We keep getting asked for a benchtop UV curing unit for dicing tape. Labs and small dicing rooms saw 300 mm wafers on film frames, and the chips won't lift until 365 nm light has weakened the adhesive. Every chip, right out to the rim, needs 300 mJ/cm² within a minute, at 40 frames an hour. The tape must stay under 45 °C in a 25 °C room. Some tapes cure badly in air, so oxygen has to be kept off them. Frames are SEMI G74: 400 mm outside, 1.5 mm thick, with a V notch 86 mm to one side and a ledge on the other, both 170.4 mm from the middle. Nothing may touch the chips. Nobody may get UV in the eyes, even if the software hangs.

It has to fit in 850 mm deep, 700 wide and 460 high when closed, and weigh under 55 kg so two people can lift it. There's a shelf 750 mm above the bench, which it must clear when open. The operator loads with both hands, so whatever he opens must stay open by itself and take a 40 N shove. On site there's 115 V from a 10 A outlet through a normal lead for a C14 inlet, air at 5 to 7 bar and nitrogen at 2 bar, both on 6 mm tube. One technician must be able to renew the light source with the unit still on the bench; there's free space to its right.

We'll build about 40 a year and sell them at a middle price. We're a small machining and sheet-metal shop: no money for moulds or press tools, and one fitter builds each unit.

---

**What the light has to do**

The lit field must cover a 300 mm wafer, and the rim sets the exposure time. At 300 mJ/cm² in 60 s, the dimmest chip needs 5 mW/cm². At 40 frames an hour each frame gets 90 s, loading included, so a source that needs minutes to settle has to stay lit between frames.

A scanning bar of light is the first alternative. One 44 mm wide bar at 10 mW/cm² needs 30 s for each 44 mm, so about 235 s to pass over 300 mm. That is too slow. A flood field of 365 nm LEDs would switch instantly, but we would have to develop lamp boards, drivers and cooling for 40 units a year. I take bought fluorescent tubes: eight T8 UV-A lamps of 15 W, 437 mm long, at 44 mm pitch over folded bright aluminium reflectors. Their axes span 308 mm across a 301 mm aperture; six would span only 220. Each tube runs 68 mm past the aperture at both ends. The axes lie 75 mm below the tape, 1.7 times the pitch, which blends the stripes.

I estimate 10 mW/cm² in the middle and 77% of that near the rim: 300/7.7 = 39 s.

**Wafer on top, light from below**

With lamps above, the frame would have to lie chips down. So it lies tape down on a 6 mm anodised plate, against two 3 mm pins whose axes are 171.9 mm from the middle: the 170.4 mm seats plus half a pin. Light enters through a 312 x 3 mm quartz disc, 3 mm under the tape. Acrylic is cheaper, but isopropanol crazes it. Plate, disc and clamp lift off two dowels as one stage for cleaning.

Nitrogen floods the chamber at about 30 l/min. All of it under the tape could lift the wafer, which presses with only 0.775 mm x 2330 kg/m³ x 9.81 = 18 Pa. A 3 mm hole therefore meters roughly a fourteenth into the gap. The gap holds 0.21 l, so 2.1 l/min changes it in about 6 s.

**A shutter with nowhere to park**

The lamps stay lit, so something must cover them while the operator loads. A rigid plate over the 338 mm light opening would have to slide back by its own length. Behind it come the 38 mm fans, the wall and the gas fittings; counted from the front knob, that makes 856 mm before any clearance, over the 850 allowed.

A glass cloth coated with black, carbon-filled PTFE, 0.25 mm thick, rolls up instead. Plain PTFE and glass let part of the UV through to the operator; the carbon absorbs it, and the cloth runs hotter for that. Its edges run 10 mm deep in slotted guides, and a spring roller winds it on a 22 mm tube. A draw bar on two 10 mm rods pulls it, driven by a rodless 10 mm cylinder: 78.5 mm² x 0.4 MPa = 31 N against about 5 N from the roller. The cylinder's slider floats 1 mm, so it does not fight the rods. The 330 mm stroke at 300 mm/s takes 1.1 s. The front opens first and closes last, so it gets about 2 s more light than the rear.

**Opening it without a flash**

A drawer for the 400 mm frame would come into the operator's lap and put slides beside the wafer. I use a 2 mm aluminium lid, hinged at the rear in a slotted 22 mm bar. Upright, its edge reaches 679 mm. It opens to 102 degrees and rests past centre. A side stay would stand in the way of loading, so two 4 mm arms of 7075 on the hinge bar land on polyurethane pads 25 mm from the axis. The 40 N shove acts 390 mm out: 40 x 390/25/2 = 312 N on each arm.

Two switches sense the lid. One opens when the front edge has risen about 1.5 mm. The other is forced open by a groove in the hinge bar. Each, in parallel with the shutter-shut switch, feeds its own lamp relay, and the relays are in series. With lid and shutter both open the lamps are dead, whatever the software does. The shutter valve gets its supply through the lid switch, and at rest it drives the shutter shut.

**A case that one fitter can build square**

A welded box would need straightening and grinding before paint. I use a kit of 6063 extrusions instead: one section for top rails and posts, one for lower rails, one for the tenons inside them. That is three dies for 36 sawn lengths a unit. Coated 2 mm 5052 walls sit in slots, which hold them without screws. Milled 6061 caps close the top corners. A 10 mm chamber floor bolts under the front and side top rails; it squares the frame, parts lamps from wafer and carries the shutter beneath.

Most controls and both circuit boards go in a console behind the lid, folded sheets between two milled cheeks. Two 120 mm fans draw air through slots in the base, past ballasts and tubes. At an assumed 150 m³/h, 260 W warms it by 5 K.

**Changing lamps on the bench**

Access from below would mean tipping the whole unit. The lamps and their four ballasts, about 7 kg, ride in a folded tray on bought ball slides rated at 35 kg a pair. Behind a cover on the right wall, the drawer pulls out 533 mm, which brings the whole tubes clear of the case.

**Making and buying**

Most flat parts are laser cut and, where needed, bent. Blocks and bars are sawn or milled, round parts turned. Nothing needs a mould. Most sheet is 5052, which bends without cracking at an inner radius of one thickness; most machined parts are 6061. We buy lamps, ballasts, slides, cylinder, valves, fans, spring cartridge, switches, display, keypad, power supply and fittings.

**Order of assembly**

Build front and rear frames round their walls. Build the shutter under the chamber floor, tightening the rod supports with the bar run up to them. Join the front frame, side rails and walls, slide in the floor, lay hoses and wires, then close with the rear frame. Add seal frame, deck, stage, lid and cross member. Fit the wired base from below, then the drawer from the right, then the console.

**Check against the brief**

- Size closed: met, 757 x 616 x 416 mm over knob, fittings and feet, against 850 x 700 x 460. That leaves 93 mm of depth for the mains plug and hoses.
- Shelf: met, 679 against 750 mm.
- Mass: 45 kg budgeted, up to 49 by adding up pieces, against 55; to be weighed.
- Dose and 40 frames an hour: 39 s at the rim by estimate; to be tested.
- Tape under 45 °C: estimated below 40 with a plain cloth; to be tested with the black one, which runs hotter.
- Oxygen: to be tested. The chamber is not gas-tight and relies on steady flow.
- Supply: met, 2.6 A for ballasts, 0.5 for fans and 0.2 for electronics, at most 3.3 A in all, against 10. The mains inlet is a C14, and air and nitrogen enter by unions for 6 mm tube. Air is regulated to 4 bar.
- Nothing touching the chips: met, the shut lid lies about 26 mm above them.
- Frame: the pins suit the stated notches; to be tried with a real frame.
- Eye safety: missed so far. On paper the circuit cuts the lamps when lid and shutter are both open, even if the software hangs; to be tested. How much UV the black cloth still passes is not worked out and has to be measured. The notch in the shut lid's right rear corner, where the nitrogen leaves, also lets scattered UV out; it needs a light trap that gas can pass, which isn't in the model yet. Both lamp relays share one shutter-shut switch; if it sticks closed, lifting the lid only drives the shutter shut and no longer cuts the lamps. The service cover has no switch, so the mains lead must be pulled before it comes off. If the air fails, the roller's spring may creep the shutter open; with the lid up, that cuts the lamps. Steps 1 and 2 below deal with switch and cover.
- 40 N shove: missed forwards, where only the lid's own weight past centre holds it, and one or two newtons at the handle swing it shut; step 3 below is to cure that. Backwards, to be tested: where the lid leaves its bar, 40 x 380/(407 x 2²/6) = 56 MPa against about 275. This relies on the bar's lips carrying the sheet along its whole width. If the load gathers at the three lid screws, the sheet could yield there, so the first unit gets a push test.
- Lamp change by one person: met, tubes and pins need 306 + 437/2 + 7 = 532 mm to pass the top rail, and the drawer travels 533.
- Tooling: met for moulds and press tools, but three extrusion dies must be paid for; whether there is money for them is still to be asked.
- One fitter a unit: to be tried on the first.
- Middle price: not costed; bought parts, material and hours have to be added up before release.

Two wires still touch cut edges, at the light baffle and the console chassis; they need edge trim or a new route.

The model that follows doesn't have these changes yet. All three hold up its release, and so do the two wires, the light trap at the lid's notch and the measuring of the cloth:

1. Give each lamp relay its own shutter-shut switch. The controller board feeds both relays from the one switch, so its circuit has to be worked out anew, together with the second switch's place and wires.
2. Lead the mains, after the power switch, through a two-pole switch that only the fitted service cover holds closed. Its place and the way of its wires have to be worked out. Inlet, filter, power switch and the wires up to the new switch stay live, so the mains lead must still be pulled first.
3. Add a hand-released catch that holds the open lid against 40 N x 0.39 m = 15.6 N m forwards. Its place has to be worked out, and it costs the operator a move per frame.

design.py (build123d, millimetres) builds the pieces and their assembly, and ends with product, the parts list, where each made piece names the folder of its shop programs. Its other words: bodies: what moves as one, the first standing still; joins: how the copies of a body hold; joints: a tree, each at 0 in the pose drawn; after: joints that move first; holds_by: the pair that keeps a setting, or hand, or load; lifts_off: kept on by its weight, or free to be pulled out; stops: copies that meet at the end of a range; followers: pushed along until they touch; cables: drawn only; order: each copy with the way it comes from, and how far; show: about six seconds of the product at work; comes_out: pulls right out; along: threaded on before the wire is fixed; slings: cloth or cord fast to two bodies; yearly: how many are made in a year; spec: the ratings, loads, sizes and flows of such a product; drives: what moves each axis; tools: tool points with their payload; harnesses: wires and cables with their ends, holds and runs, cut to length. Part 1 of 6:

FILE: design.py
"""Benchtop UV curing unit for dicing tape on 300 mm film frames. +x is the operator's side, +y his right hand."""

import math

from build123d import *


PRESS, LEAD_IN = 0.02, 0.5  # a seat's interference, and the chamfer that leads into it
SEAM = 0.5  # between cut and coated pieces

# Case
IN_X, IN_Y = 330, 267  # half the room between the rails
BOTTOM, TOP = 50, 254
RAIL, RAIL_FLAT, RAIL_ROUND = 39, 11, 2  # section of top rails and posts, the flat at each side of its chamfer, and its edges
SILL = 38  # height of the lower rails
SILL_GROOVE, SILL_GROOVE_DEEP = (16, 26), 0.8  # below their top
RAIL_Z, SILL_Z = TOP - RAIL, BOTTOM + SILL
HOLLOW_IN, HOLLOW_OUT, HOLLOW_KNEE, HOLLOW_ROUND = 4, 30, 16, 1  # the hollow of the sections, from their inner corner
SLOT_AT, SLOT_W, SLOT_DEEP = 34.8, 2.5, 6  # for the coated walls
WALL_T, WALL_GRIP = 2, 5.5
WALL_IN = SLOT_AT + (SLOT_W - WALL_T) / 2
TENON_L, TENON_PLAY, TENON_BOLT, TENON_CROSS = 14, 0.3, 16, 23  # length, play, places of its two screws
BASE_T, BASE_LAP, BASE_SCREW_LAP = 4, 30, 16
BASE_Z = BOTTOM - BASE_T
FOOT_X, FOOT_Y, FOOT_D, FOOT_FLANGE, FOOT_RIBS = 301, 283, 42, 50, 40
SERVICE_X, SERVICE_L, SERVICE_Z = 35, 500, (91, 174)  # opening in the right wall, for the lamp drawer and for setting the shutter
COVER_T, COVER_LAP, COVER_PITCH = 1.5, 16, (220, 50)

# Chamber
FLOOR_T, FLOOR_LAP, FLOOR_SCREW_LAP = 10, 16, 9
FLOOR_Z = RAIL_Z - FLOOR_T
STAGE_X = 90  # axis of wafer, window and lamp field
WELL_X, WELL_Y, WELL_ROUND = (-88, 250), 170, 6  # the opening in the floor, and the bright walls under it
MEMBER_X0, MEMBER_X1, MEMBER_Y, MEMBER_H = -149, -129, 266, 50
MEMBER_TOP = RAIL_Z + MEMBER_H
BUMPER_D, BUMPER_H, BUMPER_Z, BUMPER_Y = 9, 3.5, 261, 241
PILLAR, PILLAR_X, PILLAR_Y = 10, (-80, 288), 220
DECK_T, DECK_GAP, DECK_REAR, DECK_OPEN_X, DECK_OPEN_Y = 3, 0.8, -105.5, 308, 213
DECK_STUD_X, DECK_STUD_Y, DECK_STUD_HOLE = (-40, 250), 230, 5  # the holes are countersunk for the weld collars
SEAL_FRAME_T, LEDGE_X, LEDGE_Y = 6, 303, 207.5
LEDGE_Z = TOP - DECK_T
SEAL_FRAME_Z = LEDGE_Z - SEAL_FRAME_T
SEAL_W, SEAL_T, SIDE_SEAL_L, FRONT_SEAL_L = 3, 4, 400, 425  # open-cell polyether foam of 1.5 to 3 kPa at 25%, which the lid's weight squeezes
SWITCH_PIN_X, SWITCH_PIN_Y, SWITCH_PIN_D, SWITCH_PIN_L, SWITCH_PIN_ROUND = 299, 210.5, 3, 15, 1
SWITCH_COLLAR_D, SWITCH_COLLAR_H = 6, 3  # keeps the pin in
LID_SWITCH_FREE, LID_SWITCH_PRESSED, LID_SWITCH_STOP = 10, 8, 7.2  # plunger above the switch's holes; it switches at 9.5
LID_SWITCH_TOP, LID_SWITCH_WELL = 6.6, 4
LID_SWITCH_Z = TOP - SWITCH_PIN_L - LID_SWITCH_PRESSED
SWITCH_BLOCK, SWITCH_HOLE, NUT_PLATE = (10, 30, 20), 4, (20, 8, 3)  # the wide holes let the switch be set 1 up or down
PURGE_X = 269  # nitrogen port in the floor, under the stage
WIRE_BUSH, WIRE_BUSH_FLANGE = (3.6, 6), (9, 1.5)  # bore and outside; across and high

# Lid
LID_GAP = 0.8  # over the deck at the hinge, for coats and tolerances: the lid lands on its front edge
HINGE_X, HINGE_Z, HINGE_D, HINGE_Y = -117, 251 + LID_GAP, 22, 215.8
STUB_Y0, STUB_Y1, STUB_FLAT = 216.8, 266, 10
STUB_SCREW_Y = (232, 256)
PIVOT_D, PIVOT_BORE, PIVOT_L, PIVOT_Y = 4, 4.02, 24, 199
PIVOT_SLOT, PIVOT_SLOT_Y, PIVOT_LOCK_Y = (11, 3.5), 200, 208.7
LID_T, LID_Y, LID_REAR, LID_FRONT, LID_OPEN = 2, 215.8, -121, 310, 102
LID_LEAN = math.degrees(math.atan(LID_GAP / (LID_FRONT - HINGE_X)))
STOP_T, STOP_W, STOP_PLAY, STOP_BORE = 4, 12, 0.06, 4.1  # an arm in a cross groove at each end of the hinge bar, with the pivot pin through it
STOP_KNEE, STOP_REACH, STOP_TIP, STOP_ROUND = 22, 30, 4, (1, 3.5)  # its knee and its tip from the axis; height of the tip; radii at tip and knee
STOP_STEP, STOP_STEP_ROUND, STOP_NOTCH = 4, 2, (10.5, 4.4)  # so far before the axis it steps down under the lid, whose corner is notched inside the bar
STOP_Y, STOP_PAD, STOP_PAD_X = HINGE_Y - STOP_T / 2, (12, 10, 3), 25  # the open lid's arms land on pads of 90 Shore A under the seal frame, so far before the axis
STOP_POCKET, STOP_POCKET_DEEP, STOP_POCKET_Z = (7, 38, 2.2), 12, 239  # room for the shut lid's arms in the cross member
CAM_L, CAM_DEEP, CAM_ROOT, HINGE_SWITCH_Y = 6, 2.3, 0.1, -40  # a 90 degree groove along the back of the hinge bar, the cam of the hinge switch
CAM_DROP = 0.3  # below the switch, so that the plunger of the shut lid already stands on the flank that lifts it
HINGE_SWITCH_M, HINGE_SWITCH_L, HINGE_SWITCH_NUT, HINGE_SWITCH_PROUD = 12, 35, (18, 6), 0.3  # screwed in 0.2 short of its click
FEELER_D, FEELER_L, FEELER_WELL = 3, 10, 11.3  # its plunger
FEELER_RANGE = -0.6, 1.8  # from the shut lid; the cam lifts it 0.19 a degree; the contact opens at 0.2 and is forced open at 0.9
LID_NOTCH_X, LID_NOTCH_Y = -77, 191
LID_PLAY = 0.1  # under the lid in the hinge bar's slit, whose lips carry it
LID_SLOT_X, LID_SLOT_Z, LID_SLOT_W = LID_REAR - HINGE_X, TOP + LID_GAP - HINGE_Z - LID_PLAY, LID_T + LID_PLAY  # from the hinge bar's axis
STOP_TOP = LID_SLOT_Z + LID_SLOT_W  # the groove's upper flank is that of the slit
LID_SCREW_X, LID_SCREW_Y, LID_SCREW_M, LID_SCREW_L = HINGE_X + 4, 186, 5, 12  # set screws that press the lid against the slit's upper lip, at 1.5 N m
LID_SEAT_D, LID_SEAT_HOLE, LID_SCREW_POINT = 4, 2, 1.25  # their cone points lock in bare countersunk holes of the lid
LID_SCREW_ENTERS = (LID_SEAT_D - LID_SCREW_POINT) / 2
SPOT_FACE_D, SPOT_FACE_Z = 6, -8  # a flat start for their drill and tap, from the hinge bar's axis
HANDLE_X, HANDLE_PITCH, HANDLE_L, HANDLE_W, HANDLE_H, HANDLE_LEG, HANDLE_BAR = 273, 99, 108, 9, 19.5, 10, 4
HANDLE_TAPER, HANDLE_CORNER = 1.5, 1.5
DISH_PLATE, DISH, DISH_WALL = (62, 119, 2), (40, 85, 11), 1.5
DISH_BEVEL, DISH_CORNER, DISH_FLOOR_ROUND, DISH_RIM_ROUND = 1.6, 8, 6, 1.5

# Stage
WORK_L, WORK_W, WORK_T, APERTURE = 382, 394, 6, 301
CLAMP_L, CLAMP_W, CLAMP_T, CLAMP_BORE, CLAMP_FLARE = 375, 384, 6, 303, 4  # the flare lets slanting light reach the rim of the wafer
WORK_Z = RAIL_Z + CLAMP_T
WORK_TOP = WORK_Z + WORK_T
GROOVE_W, GROOVE_DEEP = 19, 1.5
FORK_Y, FORK_W, FORK_L, FORK_SLOT_Y, FORK_SLOT, FORK_ROOT = -70, 19.5, 17, -73, 3.4, 2
PIN_D, FRAME_NOTCH, FRAME_PIN_Y = 3, 170.4, 86  # 300 mm film frame, SEMI G74: one pin in its V notch at 86, the other on the ledge that begins at 76.2, both 170.4 from its middle
FRAME_PIN_X = FRAME_NOTCH + PIN_D / 2
SPARE_PIN_X, SPARE_PIN_Y = 169.5, (-63.5, 60.4)  # spaced as the notches of a 200 mm film frame
WINDOW_SCREW_X, WINDOW_SCREW_Y = 106, 123.5
DOWEL_D, DOWEL_HOLE, DOWEL_Y, DOWEL_LEAD_IN, KEY_PIN_L = 5, 5.3, 183, 2.5, 20
DUCT_X, DUCT_L, DUCT_W, DUCT_DEEP, DUCT_ROUND = 164, 40, 24, 4.7, 4  # under the work plate: leads nitrogen over the window's rim to the tape
DUCT_INLET, DUCT_INLET_X = 3, 168.5  # meters a fourteenth of the flow into the duct
SPILL_X, SPILL_W, SPILL_DEEP, SPILL_ROUND = 164, 30, 3, 6  # under the window clamp, open to the front: the rest floods the chamber
STAGE_SWITCH_XY, STAGE_SWITCH_L, STAGE_SWITCH_PROUD, STAGE_WIRE_Z = (289, -66), 25, 3.5, 204  # through the floor, under the fork's wide tine
STAGE_FEELER_RANGE = -1.4, 0.9  # its plunger, from the seated stage; the contact opens at -0.7
WINDOW_D, WINDOW_T, WINDOW_SEAT, GASKET_T, GASKET_SET = 312, 3, 314.4, 1, 0.7
RING_LEAD, WINDOW_LEAD_ANGLE, WINDOW_ROUND = 1, 20, 0.2  # the window's ring is squeezed 0.3 and goes on over a lead-in so long, with rounded edges, ISO 3601-2
SEAT_LEAD_ANGLE = 30  # at the mouth of the seat, which is then pushed over the ring
WINDOW_LEAD, SEAT_LEAD = (RING_LEAD * math.tan(math.radians(angle)) for angle in (WINDOW_LEAD_ANGLE, SEAT_LEAD_ANGLE))

# Shutter
STROKE, CARRIAGE_X = 330, 260
BAR_X, BAR_W, BAR_T, BAR_Y = 245, 16, 6, 260  # the bar is cranked back from its carriages, and parks behind the last lamp
BAR_NOTCH, BAR_CLEAR, BAR_ROUND = 3, 1.5, 2  # where it passes under the curtain guides
FLOAT, DRIVE_PIN, DRIVE_PIN_HEAD, DRIVE_SLOT = 1, (4, 6, 7), (7, 3), 4.2  # the slider floats so far across and up; its shoulder screws: shoulder, its length, thread length
CLOTH_Z, CLOTH_T, CLOTH_W, CLOTH_LAYER, DEAD_WRAPS = 177, 0.25, 360, 0.3, 2  # so many turns and a half stay on the roller when shut
STRIP_T, STRIP_PITCH = 2, 80
ROD_D, ROD_Y, ROD_Z, ROD_X, ROD_SOCKET = 10, 205, 190, (-112, 302), 10
CARRIAGE = (41.2, 32, 25)
SUPPORT_W, SUPPORT_L, ROLLER_SUPPORT_L, SUPPORT_PITCH, SUPPORT_SINK = 38, 16, 30, 24, 4
SUPPORT_H = FLOOR_Z - CLOTH_Z
ROLLER_X, ROLLER_D, ROLLER_BORE, ROLLER_L, ARBOR_D, ARBOR_END = -120, 22, 19, 364, 8, 214
WINDING_END, WINDING_KEY, WINDING_DEEP = 226, 4, 6  # the spring's arbor stands out of its support, with a hexagon socket to wind and hold it by
ROLLER_WALL, ROLLER_BEARING_W, CARTRIDGE_HEAD = 2, 6, 20
CARTRIDGE_KEY = 4  # width and depth of the tube's notch, in which the cartridge's lug drives it
BEARING_SEAT, CARTRIDGE_SEAT = (ROLLER_BORE - PRESS, ROLLER_BEARING_W), (ROLLER_BORE - 3 * PRESS, CARTRIDGE_HEAD + 1)  # for bearing 698 and the cartridge's plastic head
ROLLER_COLLAR_D, ROLLER_JOURNAL_L, ARBOR_PLAY, ARBOR_FLAT_L, ARBOR_FLAT_DEEP = 10, 7, 0.04, 8, 0.5
ROLLER_JOURNAL_D = ARBOR_D + PRESS / 4  # k5 for bearing 698
ROLLER_COLLAR_L, ARBOR_FLAT_AT, ARBOR_L = (y - ROLLER_L / 2 for y in (ROD_Y - SUPPORT_W / 2, ROD_Y, ARBOR_END))  # from the roller's end
ROLLER_Z = CLOTH_Z + CLOTH_T + DEAD_WRAPS * CLOTH_LAYER + ROLLER_D / 2
ROLLER_TURNS = 4.3  # over the stroke
CYLINDER_Y, SLIDER, CYLINDER_END, CYLINDER_TUBE, SLIDER_PITCH = -244, (38, 25, 25), (16, 36), 12, 16
STRIKER_Y, STRIKER, STRIKER_PITCH, LIMIT_PRESSED = 244, (16, 16, 26.5), 8, 9
STRIKER_REACH = 13.5  # from its middle to the heads of two screws, each set 1 either way to press its switch 0.55 past the click
GUIDE_X, GUIDE_L, GUIDE_W, GUIDE_H, GUIDE_PITCH = 79, 364, 15, 30, 160
GUIDE_SLOT, GUIDE_SLOT_DEEP, GUIDE_LIP = 1.5, 12, 1.5  # the cloth's edges run 10 deep in these slots
SHADE_L, SHADE_H, SHADE_PITCH, FRONT_SHADE_T = 2 * WELL_Y - SEAM, 25, 240, 10
SHADE_T, SHADE_LIP, SHADE_LIP_T = 15, 5, 1.5
FELT_W, FELT_T = 7, 3  # under each shade: the rear felt wipes the cloth, and the shut bar's strip meets the front one

# Lamps
LAMPS, LAMP_PITCH, LAMP_D, LAMP_L, LAMP_CAP, LAMP_PINS = 8, 44, 25.5, 437, 10, 12.7  # T8 with G13 caps
TRAY_L, TRAY_W, TRAY_T, TRAY_Z = 362, 486, 3, 131  # a drawer with lamps and ballasts, which pulls out to the right
TRAY_SIDE, TRAY_EAR, TRAY_EAR_W, TRAY_ROUND = 32, 59.5, 13, 6  # its folded sides run on as ears, which the service cover keeps in
PULL_D, PULL_Y = 12, 294  # the handle between the ears
SLIDE_L, SLIDE_T, SLIDE_SHEET, SLIDE_Z = 508, 9.6, 1.2, 149  # bought telescopic slides with 533 of travel, which brings the whole tubes out of the case
SLIDE_HEIGHTS, SLIDE_BALL, SLIDE_BALL_Z, SLIDE_PITCH = (35, 27, 19), 3.2, 7, (225, 200)  # of the three rails; their balls; the screws in runner and tray
RUNNER_X, RUNNER_T, RUNNER_H, RUNNER_LEG, RUNNER_ARCH, RUNNER_ROUND = TRAY_L / 2 + SLIDE_T, 10, 112, 50, 66, 10
TRAY_TOP = TRAY_Z + TRAY_T
HOLDER_AXIS, HOLDER_Y, HOLDER_SCREW = 18, 219, 15
REFLECTOR_L, REFLECTOR_FLOOR, REFLECTOR_W, REFLECTOR_ANGLE, REFLECTOR_T, REFLECTOR_PITCH = 430, 16, 43, 55, 0.5, 340
BALLAST, BALLAST_CASE, BALLAST_PITCH = (50, 165, 37), 139, 152

# Console
CONSOLE_Y, CONSOLE_FRONT, CONSOLE_REAR, CONSOLE_TOP, KNEE_Z, SLOPE = 258, -133.5, -358, 414, 289.5, 58.5
BROW_X = CONSOLE_FRONT - (CONSOLE_TOP - KNEE_Z) / math.tan(math.radians(SLOPE))
PANEL_T, PANEL_FOOT, PANEL_LIP = 2, 18, 15
PANEL_PIN_X, PANEL_PIN_Y, PANEL_PIN_L, PANEL_PIN_SEAT = -144, 160, 12, 6  # the foot of the panel drops over two pins in the cross member
CHEEK_T, CHEEK_PROUD, CHEEK_BEVEL, CHEEK_BEVEL_DEEP = 12, 2, 6, 3
TONGUE_X, TONGUE_H, TONGUE_T, TONGUE_ROUND = (-310, -160), 26, IN_Y - CONSOLE_Y, 6  # the cheek's foot inside the top rail
CHEEK_RECESS = MEMBER_Y - CONSOLE_Y + SEAM  # for the end of the cross member
TOP_SCREW_X, TOP_SCREW_Y = (-288, -275.5), 241
CLEAT, CLEAT_Z0, CLEAT_L = 12, 270, 130
CLEAT_FIX, CLEAT_TAP = (15, 100), (35, 115)  # along a cleat
CHASSIS_X, CHASSIS_REAR, CHASSIS_Z0, CHASSIS_T, CHASSIS_TIE_Z = -258, -297, 265, 3, 275
CONTROLLER, CONTROLLER_Z, BOARD_T, BOARD_STANDOFF = (160, 100), 345, 1.6, 12
BOARD_ROUND, BOARD_HOLE = 2, 3.2
HEADERS = {"J1": (-52, -38, 0), "J2": (-27, -38, 0), "J3": (15, -38, 0), "J4": (40, -38, 0), "J5": (-68, 10, 90), "J6": (68, 10, 0)}  # on the controller board
# On the sloping face: across, and up from the knee
GAUGE_UV, REGULATOR_UV, READY_UV, BEZEL_UV, HOUR_METER_UV = (-188, 99.5), (-188, 49.5), (0, 124.5), (0, 69.5), (150, 101.5)
BUTTON_UV, POWER_UV = [(207, 101.5), (131, 50.5), (169, 50.5)], (207, 50.5)  # start, reset, stand-by; power
BUSHING_D, BUSHING_HOLE = 12, 12.2  # M12 x 0.75 on buttons, lamp and regulator
GAUGE_D, GAUGE_BEZEL, DIAL_D, DIAL_Z, DIAL_SCALE, DIAL_SCREW = 40, 43, 36, -2.2, 12, (4, -11)
REGULATOR_KNOB_D, REGULATOR_KNOB_Z, REGULATOR_KNOB_H, REGULATOR_STEM = 10.5, 9.5, 4, 4
HOUR_METER, HOUR_METER_BODY = (48, 24), (36.5, 21)
POWER, POWER_BODY, POWER_CAP = (30, 23), (26, 20), 19
# On the bezel, from its middle
BEZEL, BEZEL_BEVEL = (115, 79, 3), 1
BEZEL_STUD, BEZEL_RECESS = (53, 35), 1
LCD_UV, LCD_WINDOW, KEYPAD_UV, KEYPAD, KEY_PITCH, KEY, TIME_UV = (9.5, 16), (64, 13), (9.5, -17), (66, 27), 12.7, 9.2, (-39.5, -17)
KEY_NOTCH = 4, 0.9  # in the upper and lower edge of each key
PANEL_BOARD, LCD_STANDOFF, LCD_HOLE, TIME_HOLE, KEYPAD_HEADER, RIBBON_UV = (114, 78), 5, 2.2, 18, 27, (-42, 12)

# Front wall
FLOW_Y, FLOW_Z, FLOW_WINDOW, FLOW_KNOB_Z, PURGE_BUTTON_YZ = 205, 140, (22, 79), 111, (248, 185)
FLOW_KNOB_D, FLOW_KNOB_H = 14.5, 16
FLOW_BODY, FLOW_PORTS, FLOW_SCREWS = (25, 100), 76, 40
FLOW_BRACKET, FLOW_BRACKET_Z0 = (36, 136, 3), 58

# Rear wall and base plate
FAN_Y, FAN_Z = 75, 151.5
GRILLE_SLOT, GRILLE_PITCH, GRILLE_ROWS = 4, 6.5, 8  # ISO 13857; rows above and below a closed band that covers the leads
INLET_Y, BULKHEAD_Y, PORT_Z = 210, (-185, -225), 150  # mains; air, nitrogen
BAFFLE_X, BAFFLE_W, BAFFLE_H, BAFFLE_FOOT, BAFFLE_T = -290, 280, 150, 22, 1.5
SUPPLY_XY, FILTER_XY, DIN_XY = (-165, 205), (-255, 190), (-180, 30)
EARTH_XY = -305, 225
EARTH_WASHER_T, EARTH_NUT_H, RING_T = 0.5, 3.2, 0.8
EARTH_BOSS, EARTH_STUD_L, EARTH_STUD_IN = (8, 10), 16, 6  # a tapped weld boss; the stainless studs, and how far one is screwed into a boss or the floor
SHUTTER_VALVE_XY, PURGE_VALVE_XY = (-225, -95), (-225, -205)
DIN_L, DIN_H, DIN_CLAW, DIN_FIRST = 120, 7.5, 5.5, -33  # EN 60715 rail, 35 x 7.5
TIE_MOUNT, TIE_MOUNT_H, HOSE_D = 19, 4.6, 6
ELBOW_REACH, ELBOW, SMALL_ELBOW, GAUGE_ELBOW = 21, 14, 13, 18  # push-in elbows: the mouth from the thread's axis, and its heights
TRUNK_X, SPUR_X, FEED_Y, COIL_Y, LAMP_TIE_Y, HOSE_Z, NITROGEN_Z, SIGNAL_Z, LID_WIRE_HOLE = -245, -118, 115, -42, 195, 125, 102, 184, (318, 240)  # ways of wires and hoses
INTAKE_X, INTAKE_L, INTAKE_SLOTS, INTAKE_PITCH, VENT_W = 298, 45, 30, 11, 5
HOOD_L, HOOD_W, HOOD_H, HOOD_FOOT, HOOD_T = 66, 336, 24, 18, 1.5

# Folded sheets: the corners along one face of the section, thickness, inner radius
CONSOLE_DEEP, CONSOLE_H, CHASSIS_H = CONSOLE_FRONT - CONSOLE_REAR, CONSOLE_TOP - TOP, CONSOLE_TOP - PANEL_T - CHASSIS_Z0
REFLECTOR_H = (REFLECTOR_W - REFLECTOR_FLOOR) / 2 * math.tan(math.radians(REFLECTOR_ANGLE))
PANEL_FOLD = [(-PANEL_FOOT, MEMBER_TOP - TOP), (0, MEMBER_TOP - TOP), (0, KNEE_Z - TOP), (BROW_X - CONSOLE_FRONT, CONSOLE_H), (-CONSOLE_DEEP, CONSOLE_H), (-CONSOLE_DEEP, CONSOLE_H - PANEL_LIP)], PANEL_T, PANEL_T
CHASSIS_FOLD = [(0, 0), (0, CHASSIS_H), (CHASSIS_REAR - CHASSIS_X, CHASSIS_H)], CHASSIS_T, 4
BACK_FOLD = [(0, CONSOLE_H - PANEL_LIP - 0.5), (0, 0), (-IN_X - CONSOLE_REAR, 0)], PANEL_T, PANEL_T
TRAY_FOLD = [(-TRAY_L / 2, TRAY_SIDE), (-TRAY_L / 2, 0), (TRAY_L / 2, 0), (TRAY_L / 2, TRAY_SIDE)], TRAY_T, 4
REFLECTOR_FOLD = [(-REFLECTOR_W / 2, REFLECTOR_H), (-REFLECTOR_FLOOR / 2, 0), (REFLECTOR_FLOOR / 2, 0), (REFLECTOR_W / 2, REFLECTOR_H)], REFLECTOR_T, 1
BAFFLE_FOLD = [(0, BAFFLE_H), (0, 0), (BAFFLE_FOOT, 0)], BAFFLE_T, BAFFLE_T
HOOD_FOLD = [(-HOOD_W / 2 - HOOD_FOOT, 0), (-HOOD_W / 2, 0), (-HOOD_W / 2, HOOD_H), (HOOD_W / 2, HOOD_H), (HOOD_W / 2, 0), (HOOD_W / 2 + HOOD_FOOT, 0)], HOOD_T, HOOD_T

# Metric threads: pitch, clearance hole, cap head, button head and its height, key of a cap screw, key of the others
PITCH = {2: 0.4, 3: 0.5, 4: 0.7, 5: 0.8, 8: 1.25}
CLEAR = {2: 2.4, 3: 3.4, 4: 4.5, 5: 5.5, 8: 9}
CAP_HEAD = {2: 3.8, 3: 5.5, 4: 7, 5: 8.5}
BUTTON_HEAD = {3: (5.7, 1.65), 4: (7.6, 2.2)}
CAP_KEY, SMALL_KEY = {2: 1.5, 3: 2.5, 4: 3, 5: 4}, {3: 2, 4: 2.5}
COUNTERBORE = {3: 6.5, 4: 8}
SMALL_WASHER = (2.2, 5, 0.3)  # ISO 7089 M2
M3_FLATS, M3_HEAD_H, M3_NUT_H = 5.5, 2, 2.4  # ISO 4017 and ISO 4032
WELD_FLANGE = {3: (4.2, 0.8), 4: (5.5, 1)}  # of a weld stud, and its height
CLINCH_NUT, CLINCH_SHANK = (7.9, 2), (5.4, 0.9)  # M4; across and high
G18, G18_PITCH, G18_CORE = 9.728, 0.907, 8.8  # ISO 228 G1/8

# Bought: solenoid valves with G1/8 ports
VALVE_H, VALVE_W, VALVE_PORT_DEEP = 27, 18, 8  # from port face to port face; thickness
VALVE_PILOT, VALVE_COVER, VALVE_COIL = 12, 5, 26  # lengths of the blocks at its ends, and of the coil
SHUTTER_VALVE_L, SHUTTER_VALVE_HOLES, SHUTTER_OUTLETS, SHUTTER_INLETS = 60, (8, -9), (-9.5, 9.5), (0, -16, 16)  # 5/2; B, A; P, R, S
PURGE_VALVE_L, PURGE_VALVE_HOLES, PURGE_OUTLETS, PURGE_INLETS = 44, (17.5, 9), (0,), (-8, 8)  # 3/2; A; P, R

# Bought: fan
FAN_SIZE, FAN_T, FAN_FLANGE, FAN_PITCH, FAN_HOLE = 120, 38, 5, 105, 4.3
FAN_BORE, FAN_HUB, FAN_BLADES, FAN_STRUTS, FAN_STRUT, FAN_WIRE, FAN_LEAD = 115, 64, 5, 3, 5, 1.7, 12

# Bought: mains inlet, IEC 60320 C14
INLET_FLANGE, INLET_CUT, INLET_T, INLET_DEEP, INLET_PITCH = (31, 51.5), (27.5, 47.5), 3, 24, 40
INLET_SOCKET_V, INLET_FUSE_V, INLET_ROCKER_V, ROCKER_TILT = -13.5, 0.3, 14, 9  # up from its middle

# Bought: power supply and line filter
SUPPLY_L, SUPPLY_W, SUPPLY_H, SUPPLY_STEP, SUPPLY_THREAD = 99, 82, 30, 17, 2  # the terminals stand on the step; a screw may enter 2 at most
SUPPLY_HOLES, SUPPLY_TERMINALS, SUPPLY_PITCH, SUPPLY_TERMINAL_H = [(x, y) for x in (-37, 37) for y in (-31, 31)], 5, 9.5, 17
SUPPLY_WASHER = (3.2, 7, 0.5)  # ISO 7089 M3
FILTER, FILTER_FOOT, FILTER_PITCH, FILTER_TAB_Z, FILTER_TAB_PITCH, FILTER_INSULATOR, FILTER_T = (45, 46, 29), (20, 70), 60, 20, 12, 4, 0.5
FILTER_TAB_X, TAB_W, TAB_T = 35, 6.3, 0.8  # quick-connect tabs, IEC 61210

# Bought: display, 16 x 1
LCD_BOARD, LCD_PITCH, LCD_FRAME, LCD_FRAME_H, LCD_VIEW = (80, 36), (75, 31), (71.3, 24.3), 7.6, (64.5, 14)
LCD_CELLS, LCD_CELL, LCD_CELL_PITCH = 16, (3.1, 6.6), 3.8
LCD_PINS, LCD_PIN_X, LCD_PIN_Y = 16, -32, 15.5  # 2.54 apart; pin 1 from the middle

# Bought: ball bush and pivot bush
BALL_BUSH_D, BALL_BUSH_L, BALL_BUSH_SPAN, BALL_BUSH_GROOVE, BALL_BUSH_ROOT, BALL_BUSH_SEAL = 19, 55, 44, 1.3, 18, 15.4  # the span is over the circlips' grooves
CIRCLIP_T, CIRCLIP_BACK, CIRCLIP_LUG, CIRCLIP_GAP, CIRCLIP_HOLE = 1.2, 2.5, 3.9, 3.6, 2  # DIN 471 19 x 1.2
PIVOT_BUSH_D, PIVOT_BUSH_L, PIVOT_FLANGE_D, PIVOT_FLANGE_T = 5.5, 6, 9.5, 0.75

# Bought: limit switch V3
LIMIT_L, LIMIT_H, LIMIT_T, LIMIT_PITCH, LIMIT_PLUNGER, LIMIT_FREE = 27.8, 15.9, 10.3, (22.2, 10.3), 6.3, 10.75  # its plunger from the middle, along and across
LIMIT_COMMON_X, LIMIT_BREAK_Y, LIMIT_MAKE_Y = -9, 4.5, -1.5  # its tabs

# Bought: on the mounting rail; width along it, height across it, depth from its face, height of the front, depth of the shoulders
TERMINAL_WAYS, TERMINAL_PITCH = 5, 5.2
TERMINAL, RELAY, END_CLAMP = (TERMINAL_WAYS * TERMINAL_PITCH, 47.7, 42, 33.4, 31.5), (6.2, 90, 76, 60, 50), (6, 46, 28, 24, 16)

UP, DOWN = (Align.CENTER, Align.CENTER, Align.MIN), (Align.CENTER, Align.CENTER, Align.MAX)
PX, NX, PY, NY, PZ, NZ = (1, 0, 0), (-1, 0, 0), (0, 1, 0), (0, -1, 0), (0, 0, 1), (0, 0, -1)
SIDES = (1, -1)
FLIP = Rot(180, 0, 0)


def at(x, y, z, way=PZ, across=None):
    """A place whose z axis points along way."""
    return Location(Plane((x, y, z), x_dir=across or (PY if way[0] else PX), z_dir=way))


def each(places, spots):
    """The spots of one piece, on all of its copies."""
    return [place * spot for place in places for spot in spots]


def on_washers(places, t):
    return each(places, [Pos(0, 0, t)])


def block(x0, x1, y0, y1, z0, z1, mode=Mode.ADD):
    with Locations(((x0 + x1) / 2, (y0 + y1) / 2, (z0 + z1) / 2)):
        Box(abs(x1 - x0), abs(y1 - y0), abs(z1 - z0), mode=mode)


def barrel(d, z0, z1, place=Location(), mode=Mode.ADD):
    with Locations(place * Pos(0, 0, (z0 + z1) / 2)):
        Cylinder(d / 2, abs(z1 - z0), mode=mode)


def hexagon(flats, z0, z1, mode=Mode.ADD):
    with BuildSketch(Plane.XY.offset(z0), mode=Mode.PRIVATE) as section:
        RegularPolygon(flats / 2, 6, major_radius=False)
    extrude(section.sketch, z1 - z0, mode=mode)


def slab(length, width, radius, z0, z1, centre=(0, 0), mode=Mode.ADD):
    with BuildSketch(Plane.XY.offset(z0), mode=Mode.PRIVATE) as section:
        with Locations(centre):
            RectangleRounded(length, width, radius)
    extrude(section.sketch, z1 - z0, mode=mode)


def drill(screws, d, depth, frame=Location()):
    """Holes under the screws, to a depth below their heads; frame is where the piece stands."""
    with Locations(*[frame.inverse() * screw for screw in screws]):
        Cylinder(d / 2, depth, align=DOWN, mode=Mode.SUBTRACT)


def tap(screws, m, length, frame=Location()):
    """Blind threads for screws of that length, with the core hole running on."""
    drill(screws, m, length + 1.5 * PITCH[m], frame)
    drill(screws, m - PITCH[m], length + 3 * PITCH[m], frame)


def sink(screws, m, depth, frame=Location()):
    """Countersunk clearance holes for ISO 10642 heads."""
    drill(screws, CLEAR[m], depth, frame)
    with Locations(*[frame.inverse() * screw for screw in screws]):
        Cone(m / 2, 1.12 * m, 0.62 * m, align=DOWN, mode=Mode.SUBTRACT)


def folded(points, t, radius):
    """The section in the XZ plane of a bent sheet that lies to the left of the points."""
    path = [Vector(p) for p in points]
    ways = [(b - a).normalized() for a, b in zip(path, path[1:])]
    left = [Vector(-w.Y, w.X) for w in ways]
    other = [p + (a + b) * (t / (1 + a.dot(b))) for p, a, b in zip(path, [left[0], *left], [*left, left[-1]])]
    with BuildSketch(Plane.XZ, mode=Mode.PRIVATE) as section:
        Polygon(*path, *reversed(other), align=None)
        for k in range(1, len(path) - 1):
            outer, inner = (path[k], other[k]) if ways[k - 1].cross(ways[k]).Z > 0 else (other[k], path[k])
            fillet(section.vertices().sort_by_distance(outer)[0], radius + t)
            fillet(section.vertices().sort_by_distance(inner)[0], radius)
    return section.sketch


# Places: case. Corners run front right, rear right, rear left, front left.
CORNERS = [Pos(x * IN_X, y * IN_Y) * Rot(0, 0, 90 * k) for k, (x, y) in enumerate([(1, 1), (-1, 1), (-1, -1), (1, -1)])]
ENDS = [Rot(0, 0, turn) * Pos(IN_X, 0) for turn in (0, 180)]  # front, rear
FLANKS = [Rot(0, 0, turn) * Pos(IN_Y, 0) for turn in (90, 270)]  # right, left
AS_TOP_RAIL, AS_SILL = Pos(0, 0, RAIL_Z) * Rot(90, 0, 0), Pos(0, 0, SILL_Z) * Rot(-90, 0, 0)
AS_WALL = at(WALL_IN, 0, 0, PX)
FRONT_WALL_AT, REAR_WALL_AT = each(ENDS, [AS_WALL])
SERVICE_WALL_AT, SIDE_WALL_AT = each(FLANKS, [AS_WALL])
SERVICE_MIDDLE, SERVICE_H = (-SERVICE_X, sum(SERVICE_Z) / 2), SERVICE_Z[1] - SERVICE_Z[0]
COVER_AT = SERVICE_WALL_AT * Pos(*SERVICE_MIDDLE, WALL_T)
COVER_SCREWS = each([COVER_AT], [Pos(u * (SERVICE_L + COVER_LAP) / 2, v * COVER_PITCH[1] / 2, COVER_T) for u in SIDES for v in SIDES] + [Pos(u * COVER_PITCH[0] / 2, (SERVICE_H + COVER_LAP) / 2, COVER_T) for u in SIDES])
CLINCH_NUTS = each(COVER_SCREWS, [at(0, 0, -COVER_T - WALL_T, NZ)])
LEG_A, LEG_B = Pos(-TENON_L / 2, 0) * Rot(0, 0, 90), Pos(0, -TENON_L / 2)
CORNER_TENONS = [(LEG_A * AS_TOP_RAIL, -1), (LEG_B * AS_TOP_RAIL, 1), (Pos(0, 0, RAIL_Z - TENON_L / 2), -1), (LEG_A * AS_SILL, 1), (LEG_B * AS_SILL, -1)]
TENONS = each(CORNERS, [tenon for tenon, _ in CORNER_TENONS])
CORNER_BOLTS = [tenon * at(TENON_BOLT, TENON_BOLT, end * TENON_L / 2, (0, 0, end)) for tenon, end in CORNER_TENONS]
TENON_BOLTS = each(CORNERS, CORNER_BOLTS)
CROSS_SCREW = at(0, TENON_CROSS, 0, NX)
RAIL_SCREWS = each(TENONS, [CROSS_SCREW])
BASE_AT = Pos(0, 0, BASE_Z)
FEET = [at(x * FOOT_X, y * FOOT_Y, BASE_Z, NZ) for x in SIDES for y in SIDES]
BASE_SCREWS = each(ENDS, [at(BASE_SCREW_LAP, y, BASE_Z, NZ) for y in (-120, 120)]) + each(FLANKS, [at(BASE_SCREW_LAP, y, BASE_Z, NZ) for y in (-200, 0, 200)])

# Places: chamber, lid and stage
FLOOR_AT = Pos(0, 0, FLOOR_Z)
FLOOR_SCREW_ROW = [at(FLOOR_SCREW_LAP, y, FLOOR_Z, NZ) for y in (-160, 0, 160)]
FLOOR_SCREW_FLANK = [at(FLOOR_SCREW_LAP, y, FLOOR_Z, NZ) for y in (-270, -135, 0, 135, 270)]
FLOOR_SCREWS = each(ENDS[:1], FLOOR_SCREW_ROW) + [s for s in each(FLANKS, FLOOR_SCREW_FLANK) if s.position.X > MEMBER_X0]
MEMBER_AT = Pos((MEMBER_X0 + MEMBER_X1) / 2, 0, RAIL_Z)
MEMBER_SCREWS = [MEMBER_AT * at(0, y, -FLOOR_T, NZ) for y in (-230, -80, 80, 230)]
BUMPERS = [at(MEMBER_X1, k * BUMPER_Y, BUMPER_Z, PX) for k in (0, 1, -1)]
PILLARS = [Pos(x, y * PILLAR_Y, RAIL_Z) for x in PILLAR_X for y in SIDES]
PILLAR_SCREWS = each(PILLARS, [at(0, 0, -FLOOR_T, NZ)])
SEAL_FRAME_SCREWS = each(PILLARS, [Pos(0, 0, LEDGE_Z - RAIL_Z)])
DECK_STUDS = [Pos(x, y * DECK_STUD_Y, LEDGE_Z) for y in SIDES for x in DECK_STUD_X]
DECK_WASHERS = each(DECK_STUDS, [at(0, 0, -SEAL_FRAME_T, NZ)])
LID_SWITCH_AT = at(SWITCH_PIN_X + 3.2, SWITCH_PIN_Y - 2.5, LID_SWITCH_Z, NX, NY)
LID_SWITCH_WASHERS = each([LID_SWITCH_AT], [Pos(x * 4.75, 0, 6.4) for x in SIDES])
LID_SWITCH_SCREWS = on_washers(LID_SWITCH_WASHERS, SMALL_WASHER[2])
NUT_PLATE_AT = LID_SWITCH_AT * Pos(0, 0, -SWITCH_BLOCK[0] - NUT_PLATE[2])
SWITCH_BLOCK_AT = Pos(LID_SWITCH_AT.position.X + SWITCH_BLOCK[0] / 2, LID_SWITCH_AT.position.Y, RAIL_Z)
SWITCH_BLOCK_SCREWS = [SWITCH_BLOCK_AT * Pos(0, y * 10.5, SWITCH_BLOCK[2]) for y in SIDES]
WIRE_BUSH_AT = Pos(*LID_WIRE_HOLE, RAIL_Z)
PURGE_AT, PURGE_PORT = Pos(PURGE_X, 0, RAIL_Z), at(PURGE_X, 0, FLOOR_Z, NZ, (1, 2, 0))
HINGE_AT = Pos(HINGE_X, 0, HINGE_Z)
HINGE_BAR_AT = HINGE_AT * Rot(0, LID_LEAN, 0)
STOP_ARMS = [HINGE_AT * Rot(0, LID_OPEN, 0) * at(0, y * STOP_Y + STOP_T / 2, 0, NY) for y in SIDES]
STOP_PADS = [at(HINGE_X + STOP_PAD_X, y * STOP_Y, SEAL_FRAME_Z, NZ) for y in SIDES]
HINGE_SWITCH_AT, HINGE_NUT_AT = (at(x, HINGE_SWITCH_Y, HINGE_Z, NX) for x in (MEMBER_X1 + HINGE_SWITCH_PROUD, MEMBER_X0))
FEELER_AT = at(HINGE_X - HINGE_D / 2 + CAM_DEEP - CAM_DROP - FEELER_D / math.sqrt(2), HINGE_SWITCH_Y, HINGE_Z, NX)
HINGE_ENDS = [HINGE_AT * Rot(0, 0, turn) for turn in (0, 180)]
STUB_SCREW_PAIR = [at(0, y, FLOOR_Z - HINGE_Z, NZ) for y in STUB_SCREW_Y]
STUB_SCREWS = each(HINGE_ENDS, STUB_SCREW_PAIR)
PIVOTS = each(HINGE_ENDS, [at(0, PIVOT_Y, 0, PY)])
PIVOT_BUSHES = each(HINGE_ENDS, [at(0, STUB_Y0, 0, NY)])
PIVOT_LOCKS = [HINGE_BAR_AT * at(0, y * PIVOT_LOCK_Y, -PIVOT_D / 2 - 6, NZ) for y in SIDES]
LID_AT = HINGE_BAR_AT * Pos(-HINGE_X, 0, LID_SLOT_Z + LID_PLAY)
LID_SEATS = [LID_AT * at(LID_SCREW_X, k * LID_SCREW_Y, 0, NZ) for k in (-1, 0, 1)]
LID_SCREWS = each(LID_SEATS, [Pos(0, 0, LID_SCREW_L - LID_SCREW_ENTERS)])
DISH_AT = LID_AT * Pos(HANDLE_X, 0, LID_T)
HANDLE_AT = DISH_AT * Pos(0, 0, DISH_PLATE[2])
HANDLE_SCREWS = [LID_AT * at(HANDLE_X, y * HANDLE_PITCH / 2, 0, NZ) for y in SIDES]
WORK_AT, CLAMP_AT = Pos(STAGE_X, 0, WORK_Z), Pos(STAGE_X, 0, RAIL_Z)
WINDOW_SCREWS = [WORK_AT * Pos(x * WINDOW_SCREW_X, y * WINDOW_SCREW_Y, WORK_T - 3.2) for x in SIDES for y in SIDES]
FRAME_PINS = [WORK_AT * Pos(FRAME_PIN_X, y * FRAME_PIN_Y) for y in SIDES]
STAGE_DOWELS = [Pos(STAGE_X, y * DOWEL_Y, RAIL_Z - 7) for y in SIDES]
KEY_PIN_AT = Pos(STAGE_X + WORK_L / 2 + FORK_L - 3, FORK_SLOT_Y, RAIL_Z - 8)
STAGE_SWITCH_AT, STAGE_FEELER_AT, STAGE_NUT_AT = (at(*STAGE_SWITCH_XY, z, NZ, PY) for z in (RAIL_Z + STAGE_SWITCH_PROUD, WORK_Z - FEELER_D / 2, FLOOR_Z))

# Places: shutter
BAR_AT = Pos(BAR_X, 0, CLOTH_Z - BAR_T)
STRIP_AT = Pos(BAR_X, 0, CLOTH_Z + CLOTH_T)
STRIP_SCREWS = [STRIP_AT * Pos(0, k * STRIP_PITCH, STRIP_T) for k in range(-2, 3)]
CARRIAGES = [Pos(CARRIAGE_X, y * ROD_Y, CLOTH_Z) for y in SIDES]
SLIDER_AT, STRIKER_AT = Pos(CARRIAGE_X, CYLINDER_Y, CLOTH_Z), Pos(CARRIAGE_X, STRIKER_Y, CLOTH_Z)
CARRIAGE_SCREWS, SLIDER_SCREWS, STRIKER_SCREWS = ([at(0, y * pitch / 2, -BAR_T, NZ) for y in SIDES] for pitch in (SUPPORT_PITCH, SLIDER_PITCH, STRIKER_PITCH))
BAR_SCREWS = each(CARRIAGES, CARRIAGE_SCREWS) + each([STRIKER_AT], STRIKER_SCREWS)

DRIVE_PINS = each(each([SLIDER_AT], SLIDER_SCREWS), [Pos(0, 0, -BAR_T)])
BALL_BUSHES = [at(CARRIAGE_X - BALL_BUSH_L / 2, y * ROD_Y, ROD_Z, PX) for y in SIDES]
CIRCLIPS = each(CARRIAGES, [at(x * (BALL_BUSH_SPAN / 2 - BALL_BUSH_GROOVE), 0, ROD_Z - CLOTH_Z, (x, 0, 0)) for x in SIDES])
ROD_SUPPORTS = [Pos(ROD_X[1] - ROD_SOCKET, y * ROD_Y, CLOTH_Z) for y in SIDES]
ROLLER_SUPPORTS = [Pos(ROD_X[0] + ROD_SOCKET, y * ROD_Y, CLOTH_Z) * Rot(0, 0, 180) for y in SIDES]
SUPPORT_SCREW_PAIR = [at(6, y * SUPPORT_PITCH / 2, SUPPORT_SINK, NZ) for y in SIDES]
CYLINDER_AT = Pos(CARRIAGE_X - STROKE / 2, CYLINDER_Y, CLOTH_Z)
CYLINDER_ROOM = (STROKE + SLIDER[0]) / 2
CYLINDER_HOLES = [at(x * (CYLINDER_ROOM + CYLINDER_END[0] / 2), y * SUPPORT_PITCH / 2, SUPPORT_SINK, NZ) for x in SIDES for y in SIDES]
CYLINDER_PORTS = [at(x * (CYLINDER_ROOM + CYLINDER_END[0]), 0, SLIDER[2] / 2, (x, 0, 0), NZ) for x in SIDES]
SUPPORT_SCREWS = each(ROD_SUPPORTS + ROLLER_SUPPORTS, SUPPORT_SCREW_PAIR) + each([CYLINDER_AT], CYLINDER_HOLES)
CYLINDER_ELBOWS = each([CYLINDER_AT], CYLINDER_PORTS)
ROLLER_AT = at(ROLLER_X, 0, ROLLER_Z, PY)
ARBOR_LOCKS = [at(ROLLER_X, y * ROD_Y, ROLLER_Z - ARBOR_D / 2 + ARBOR_FLAT_DEEP - 6, NZ) for y in SIDES]
LIMIT_SWITCHES = each([at(CARRIAGE_X, STRIKER_Y, FLOOR_Z - LIMIT_T, PZ, PY), at(CARRIAGE_X - STROKE, STRIKER_Y, FLOOR_Z, NZ, PY)], [Pos(-LIMIT_PLUNGER, -STRIKER_REACH - LIMIT_PRESSED)])  # shut, open
SETTING_NUTS = [at(CARRIAGE_X + x * STRIKER[0] / 2, STRIKER_Y, FLOOR_Z - LIMIT_T / 2, (x, 0, 0)) for x in SIDES]
SETTING_SCREWS = each(SETTING_NUTS, [Pos(0, 0, STRIKER_REACH - STRIKER[0] / 2 - M3_HEAD_H)])
LIMIT_TRAVEL = LIMIT_FREE - LIMIT_PRESSED
LIMIT_HOLE_PAIR = [Pos(s * LIMIT_PITCH[0] / 2, -s * LIMIT_PITCH[1] / 2) for s in SIDES]
LIMIT_HOLES = each(LIMIT_SWITCHES, LIMIT_HOLE_PAIR)
LIMIT_TABS = [at(LIMIT_COMMON_X, -LIMIT_H / 2, LIMIT_T / 2, NY, PZ), *[at(LIMIT_L / 2, y, LIMIT_T / 2, PX, PZ) for y in (LIMIT_MAKE_Y, LIMIT_BREAK_Y)]]
LIMIT_SCREWS = each(LIMIT_HOLES[:2], [FLIP]) + each(LIMIT_HOLES[2:], [Pos(0, 0, LIMIT_T)])
GUIDES = [Pos(GUIDE_X, 0, FLOOR_Z - GUIDE_H) * Rot(0, 0, turn) * Pos(0, WELL_Y) for turn in (0, 180)]
GUIDE_SCREW_ROW = [Pos(k * GUIDE_PITCH, GUIDE_W / 2, GUIDE_H + FLOOR_T) for k in (-1, 0, 1)]
SHADE_AT, FRONT_SHADE_AT = (Pos(x, 0, FLOOR_Z - SHADE_H) for x in (WELL_X[0] - SHADE_T / 2, WELL_X[1] + FRONT_SHADE_T / 2))
SHADE_SCREW_PAIR = [Pos(0, y * SHADE_PITCH / 2, SHADE_H + FLOOR_T) for y in SIDES]
SHADE_SCREWS = each([SHADE_AT, FRONT_SHADE_AT], SHADE_SCREW_PAIR) + each(GUIDES, GUIDE_SCREW_ROW)
FELTS = [SHADE_AT * Pos((FELT_W - SHADE_T) / 2, 0, -FELT_T), FRONT_SHADE_AT * Pos((FRONT_SHADE_T - FELT_W) / 2, 0, -FELT_T)]

# Places: lamps
TRAY_AT = Pos(STAGE_X, 0, TRAY_Z)
RUNNERS = [Pos(STAGE_X, 0, BOTTOM) * Rot(0, 0, turn) * at(RUNNER_X, 0, 0, PX) for turn in (0, 180)]
LEG_SCREW_PAIR = [at(u * (TRAY_W - RUNNER_LEG) / 2, -BASE_T, RUNNER_T / 2, NY) for u in SIDES]
LEG_SCREWS = each(RUNNERS, LEG_SCREW_PAIR)
SLIDES = [at(STAGE_X + x * RUNNER_X, 0, SLIDE_Z, (-x, 0, 0)) for x in SIDES]
FIXED_RAIL_HOLES = [Pos(k * SLIDE_PITCH[0], 0, SLIDE_SHEET) for k in (-1, 0, 1)]
DRAWER_RAIL_HOLES = [at(k * SLIDE_PITCH[1], 0, SLIDE_T - SLIDE_SHEET, NZ) for k in (-1, 0, 1)]
RUNNER_SCREWS, TRAY_SCREWS = each(SLIDES, FIXED_RAIL_HOLES), each(SLIDES, DRAWER_RAIL_HOLES)
PULL_AT = at(STAGE_X, PULL_Y, SLIDE_Z, PX)
DRAWER_SCREWS = [PULL_AT * at(0, 0, z * TRAY_L / 2, (0, 0, z)) for z in SIDES]
DRAWER_PLUG_AT = at(10, 284, 106, PX, PZ)
TROUGHS = [Pos(STAGE_X + (k - (LAMPS - 1) / 2) * LAMP_PITCH, 0, TRAY_TOP) for k in range(LAMPS)]
REFLECTOR_SCREW_PAIR = [Pos(0, y * REFLECTOR_PITCH / 2, REFLECTOR_T) for y in SIDES]
REFLECTOR_SCREWS = each(TROUGHS, REFLECTOR_SCREW_PAIR)
HOLDERS = each(TROUGHS, [Rot(0, 0, turn) * Pos(0, HOLDER_Y) for turn in (0, 180)])
HOLDER_SCREWS = each(HOLDERS, [Pos(0, HOLDER_SCREW, 3)])
TUBES = each(TROUGHS, [at(0, 0, HOLDER_AXIS, PY)])
LAMP_CAPS = each(TUBES, [at(0, 0, z * LAMP_L / 2, (0, 0, z)) for z in SIDES])
BALLASTS = [Pos(trough.position.X + LAMP_PITCH / 2, 0, TRAY_Z) * Rot(0, 180, 0) for trough in TROUGHS[::2]]
BALLAST_ENDS = [Rot(0, 0, turn) for turn in (0, 180)]
LAMP_OUTLET, LINE_OUTLET = at(0, BALLAST_CASE / 2 + 1, 28, PY), at(0, BALLAST_CASE / 2 + 1, 10, PY)
HOLDER_TERMINAL, HOLDER_TERMINAL_PITCH = at(0, 10, 10, PY), 10
BALLAST_SCREW_PAIR = [Pos(0, y * BALLAST_PITCH / 2, 1) for y in SIDES]
BALLAST_SCREWS = each(BALLASTS, BALLAST_SCREW_PAIR)

# Places: power and gas
SUPPLY_AT, FILTER_AT = Pos(*SUPPLY_XY, BOTTOM) * Rot(0, 0, -90), Pos(*FILTER_XY, BOTTOM) * Rot(0, 0, -90)
SUPPLY_STRIP = Pos((SUPPLY_L - SUPPLY_STEP) / 2, 3 + (SUPPLY_TERMINALS * SUPPLY_PITCH - SUPPLY_W) / 2)
SUPPLY_WASHERS = [SUPPLY_AT * at(x, y, -BASE_T, NZ) for x, y in SUPPLY_HOLES]
SUPPLY_SCREWS = on_washers(SUPPLY_WASHERS, SUPPLY_WASHER[2])
FILTER_SCREW_PAIR = [Pos(0, y * FILTER_PITCH / 2, 1) for y in SIDES]
FILTER_FACES = [at(x * FILTER[0] / 2, 0, FILTER_TAB_Z, (x, 0, 0)) for x in (-1, 1)]
FILTER_POLES = [Pos(0, y * FILTER_TAB_PITCH, FILTER_TAB_Z) for y in SIDES]
FILTER_LINE_AT, FILTER_LOAD_AT = each([FILTER_AT], FILTER_FACES)
DIN_AT = Pos(*DIN_XY, BOTTOM)
DIN_SCREW_PAIR = [Pos(0, y * (DIN_L / 2 - 10), 1) for y in SIDES]
ON_DIN = DIN_AT * Pos(0, 0, DIN_H - DIN_CLAW) * Rot(0, 0, 90)
RAIL_TERMINALS = [ON_DIN * Pos(DIN_FIRST + (k + 0.5) * TERMINAL[0], 0) for k in range(3)]  # lamp line, neutral, line
RELAYS = [ON_DIN * Pos(DIN_FIRST - (k + 0.5) * RELAY[0], 0) for k in range(2)]
END_CLAMPS = [RELAYS[-1] * Pos(-(RELAY[0] + END_CLAMP[0]) / 2, 0), RAIL_TERMINALS[-1] * Pos((TERMINAL[0] + END_CLAMP[0]) / 2, 0)]
BAFFLE_AT = Pos(BAFFLE_X, 0, BOTTOM)
BAFFLE_SCREW_PAIR = [Pos(13, y * (BAFFLE_W / 2 - 15), BAFFLE_T) for y in SIDES]
HOOD_AT = Pos(IN_X - 0.5 - HOOD_L / 2, 0, BOTTOM) * Rot(0, 0, 90)
HOOD_SCREW_PAIR = [Pos(x * (HOOD_W / 2 + 10), 0, HOOD_T) for x in SIDES]
CHASSIS_SCREWS = each([FILTER_AT], FILTER_SCREW_PAIR) + each([DIN_AT], DIN_SCREW_PAIR) + each([BAFFLE_AT], BAFFLE_SCREW_PAIR) + each([HOOD_AT], HOOD_SCREW_PAIR)
SHUTTER_VALVE_AT, PURGE_VALVE_AT = Pos(*SHUTTER_VALVE_XY, BOTTOM), Pos(*PURGE_VALVE_XY, BOTTOM)
SHUTTER_VALVE_SCREWS, PURGE_VALVE_SCREWS = ([Pos(side * x, y, VALVE_W) for side in SIDES] for x, y in (SHUTTER_VALVE_HOLES, PURGE_VALVE_HOLES))
VALVE_SCREWS = each([SHUTTER_VALVE_AT], SHUTTER_VALVE_SCREWS) + each([PURGE_VALVE_AT], PURGE_VALVE_SCREWS)


def valve_ports(xs, side):
    return [at(x, side * VALVE_H / 2, VALVE_W / 2, (0, side, 0), PZ) for x in xs]


SHUTTER_VALVE_PORTS = valve_ports(SHUTTER_OUTLETS, 1) + valve_ports(SHUTTER_INLETS, -1)  # B, A, P, R, S
PURGE_VALVE_PORTS = valve_ports(PURGE_OUTLETS, 1) + valve_ports(PURGE_INLETS, -1)  # A, P, R
COIL_GLAND = at(VALVE_PILOT + VALVE_COIL + 8, VALVE_H / 2 + 14, VALVE_W / 2, PX)  # from the end of a valve's body
SILENCERS = each([SHUTTER_VALVE_AT], SHUTTER_VALVE_PORTS[3:]) + each([PURGE_VALVE_AT], PURGE_VALVE_PORTS[2:])
FLOW_AT = FRONT_WALL_AT * Pos(FLOW_Y, FLOW_Z)
FLOW_PORT_PAIR = [at(0, v * FLOW_PORTS / 2, -WALL_IN, NZ, NX) for v in SIDES]  # out, in
FLOW_SCREW_PAIR = [at(0, v * FLOW_SCREWS / 2, -WALL_IN, NZ) for v in SIDES]
FLOW_BRACKET_AT = at(IN_X - FLOW_BRACKET[2], FLOW_Y, FLOW_BRACKET_Z0, PX)
FLOW_METER_SCREWS = each(each([FLOW_AT], FLOW_SCREW_PAIR), [Pos(0, 0, FLOW_BRACKET[2])])
FLOW_BRACKET_SCREWS = [FLOW_BRACKET_AT * at(u * 10, 12, 0, NZ) for u in SIDES]
THROTTLES = each([SHUTTER_VALVE_AT], SHUTTER_VALVE_PORTS[:2])
ELBOWS = [SHUTTER_VALVE_AT * SHUTTER_VALVE_PORTS[2], *each([PURGE_VALVE_AT], PURGE_VALVE_PORTS[:2]), *each([FLOW_AT], FLOW_PORT_PAIR), PURGE_PORT]
FANS = [at(-IN_X - WALL_IN, y * FAN_Y, FAN_Z, PX, PZ) for y in SIDES]
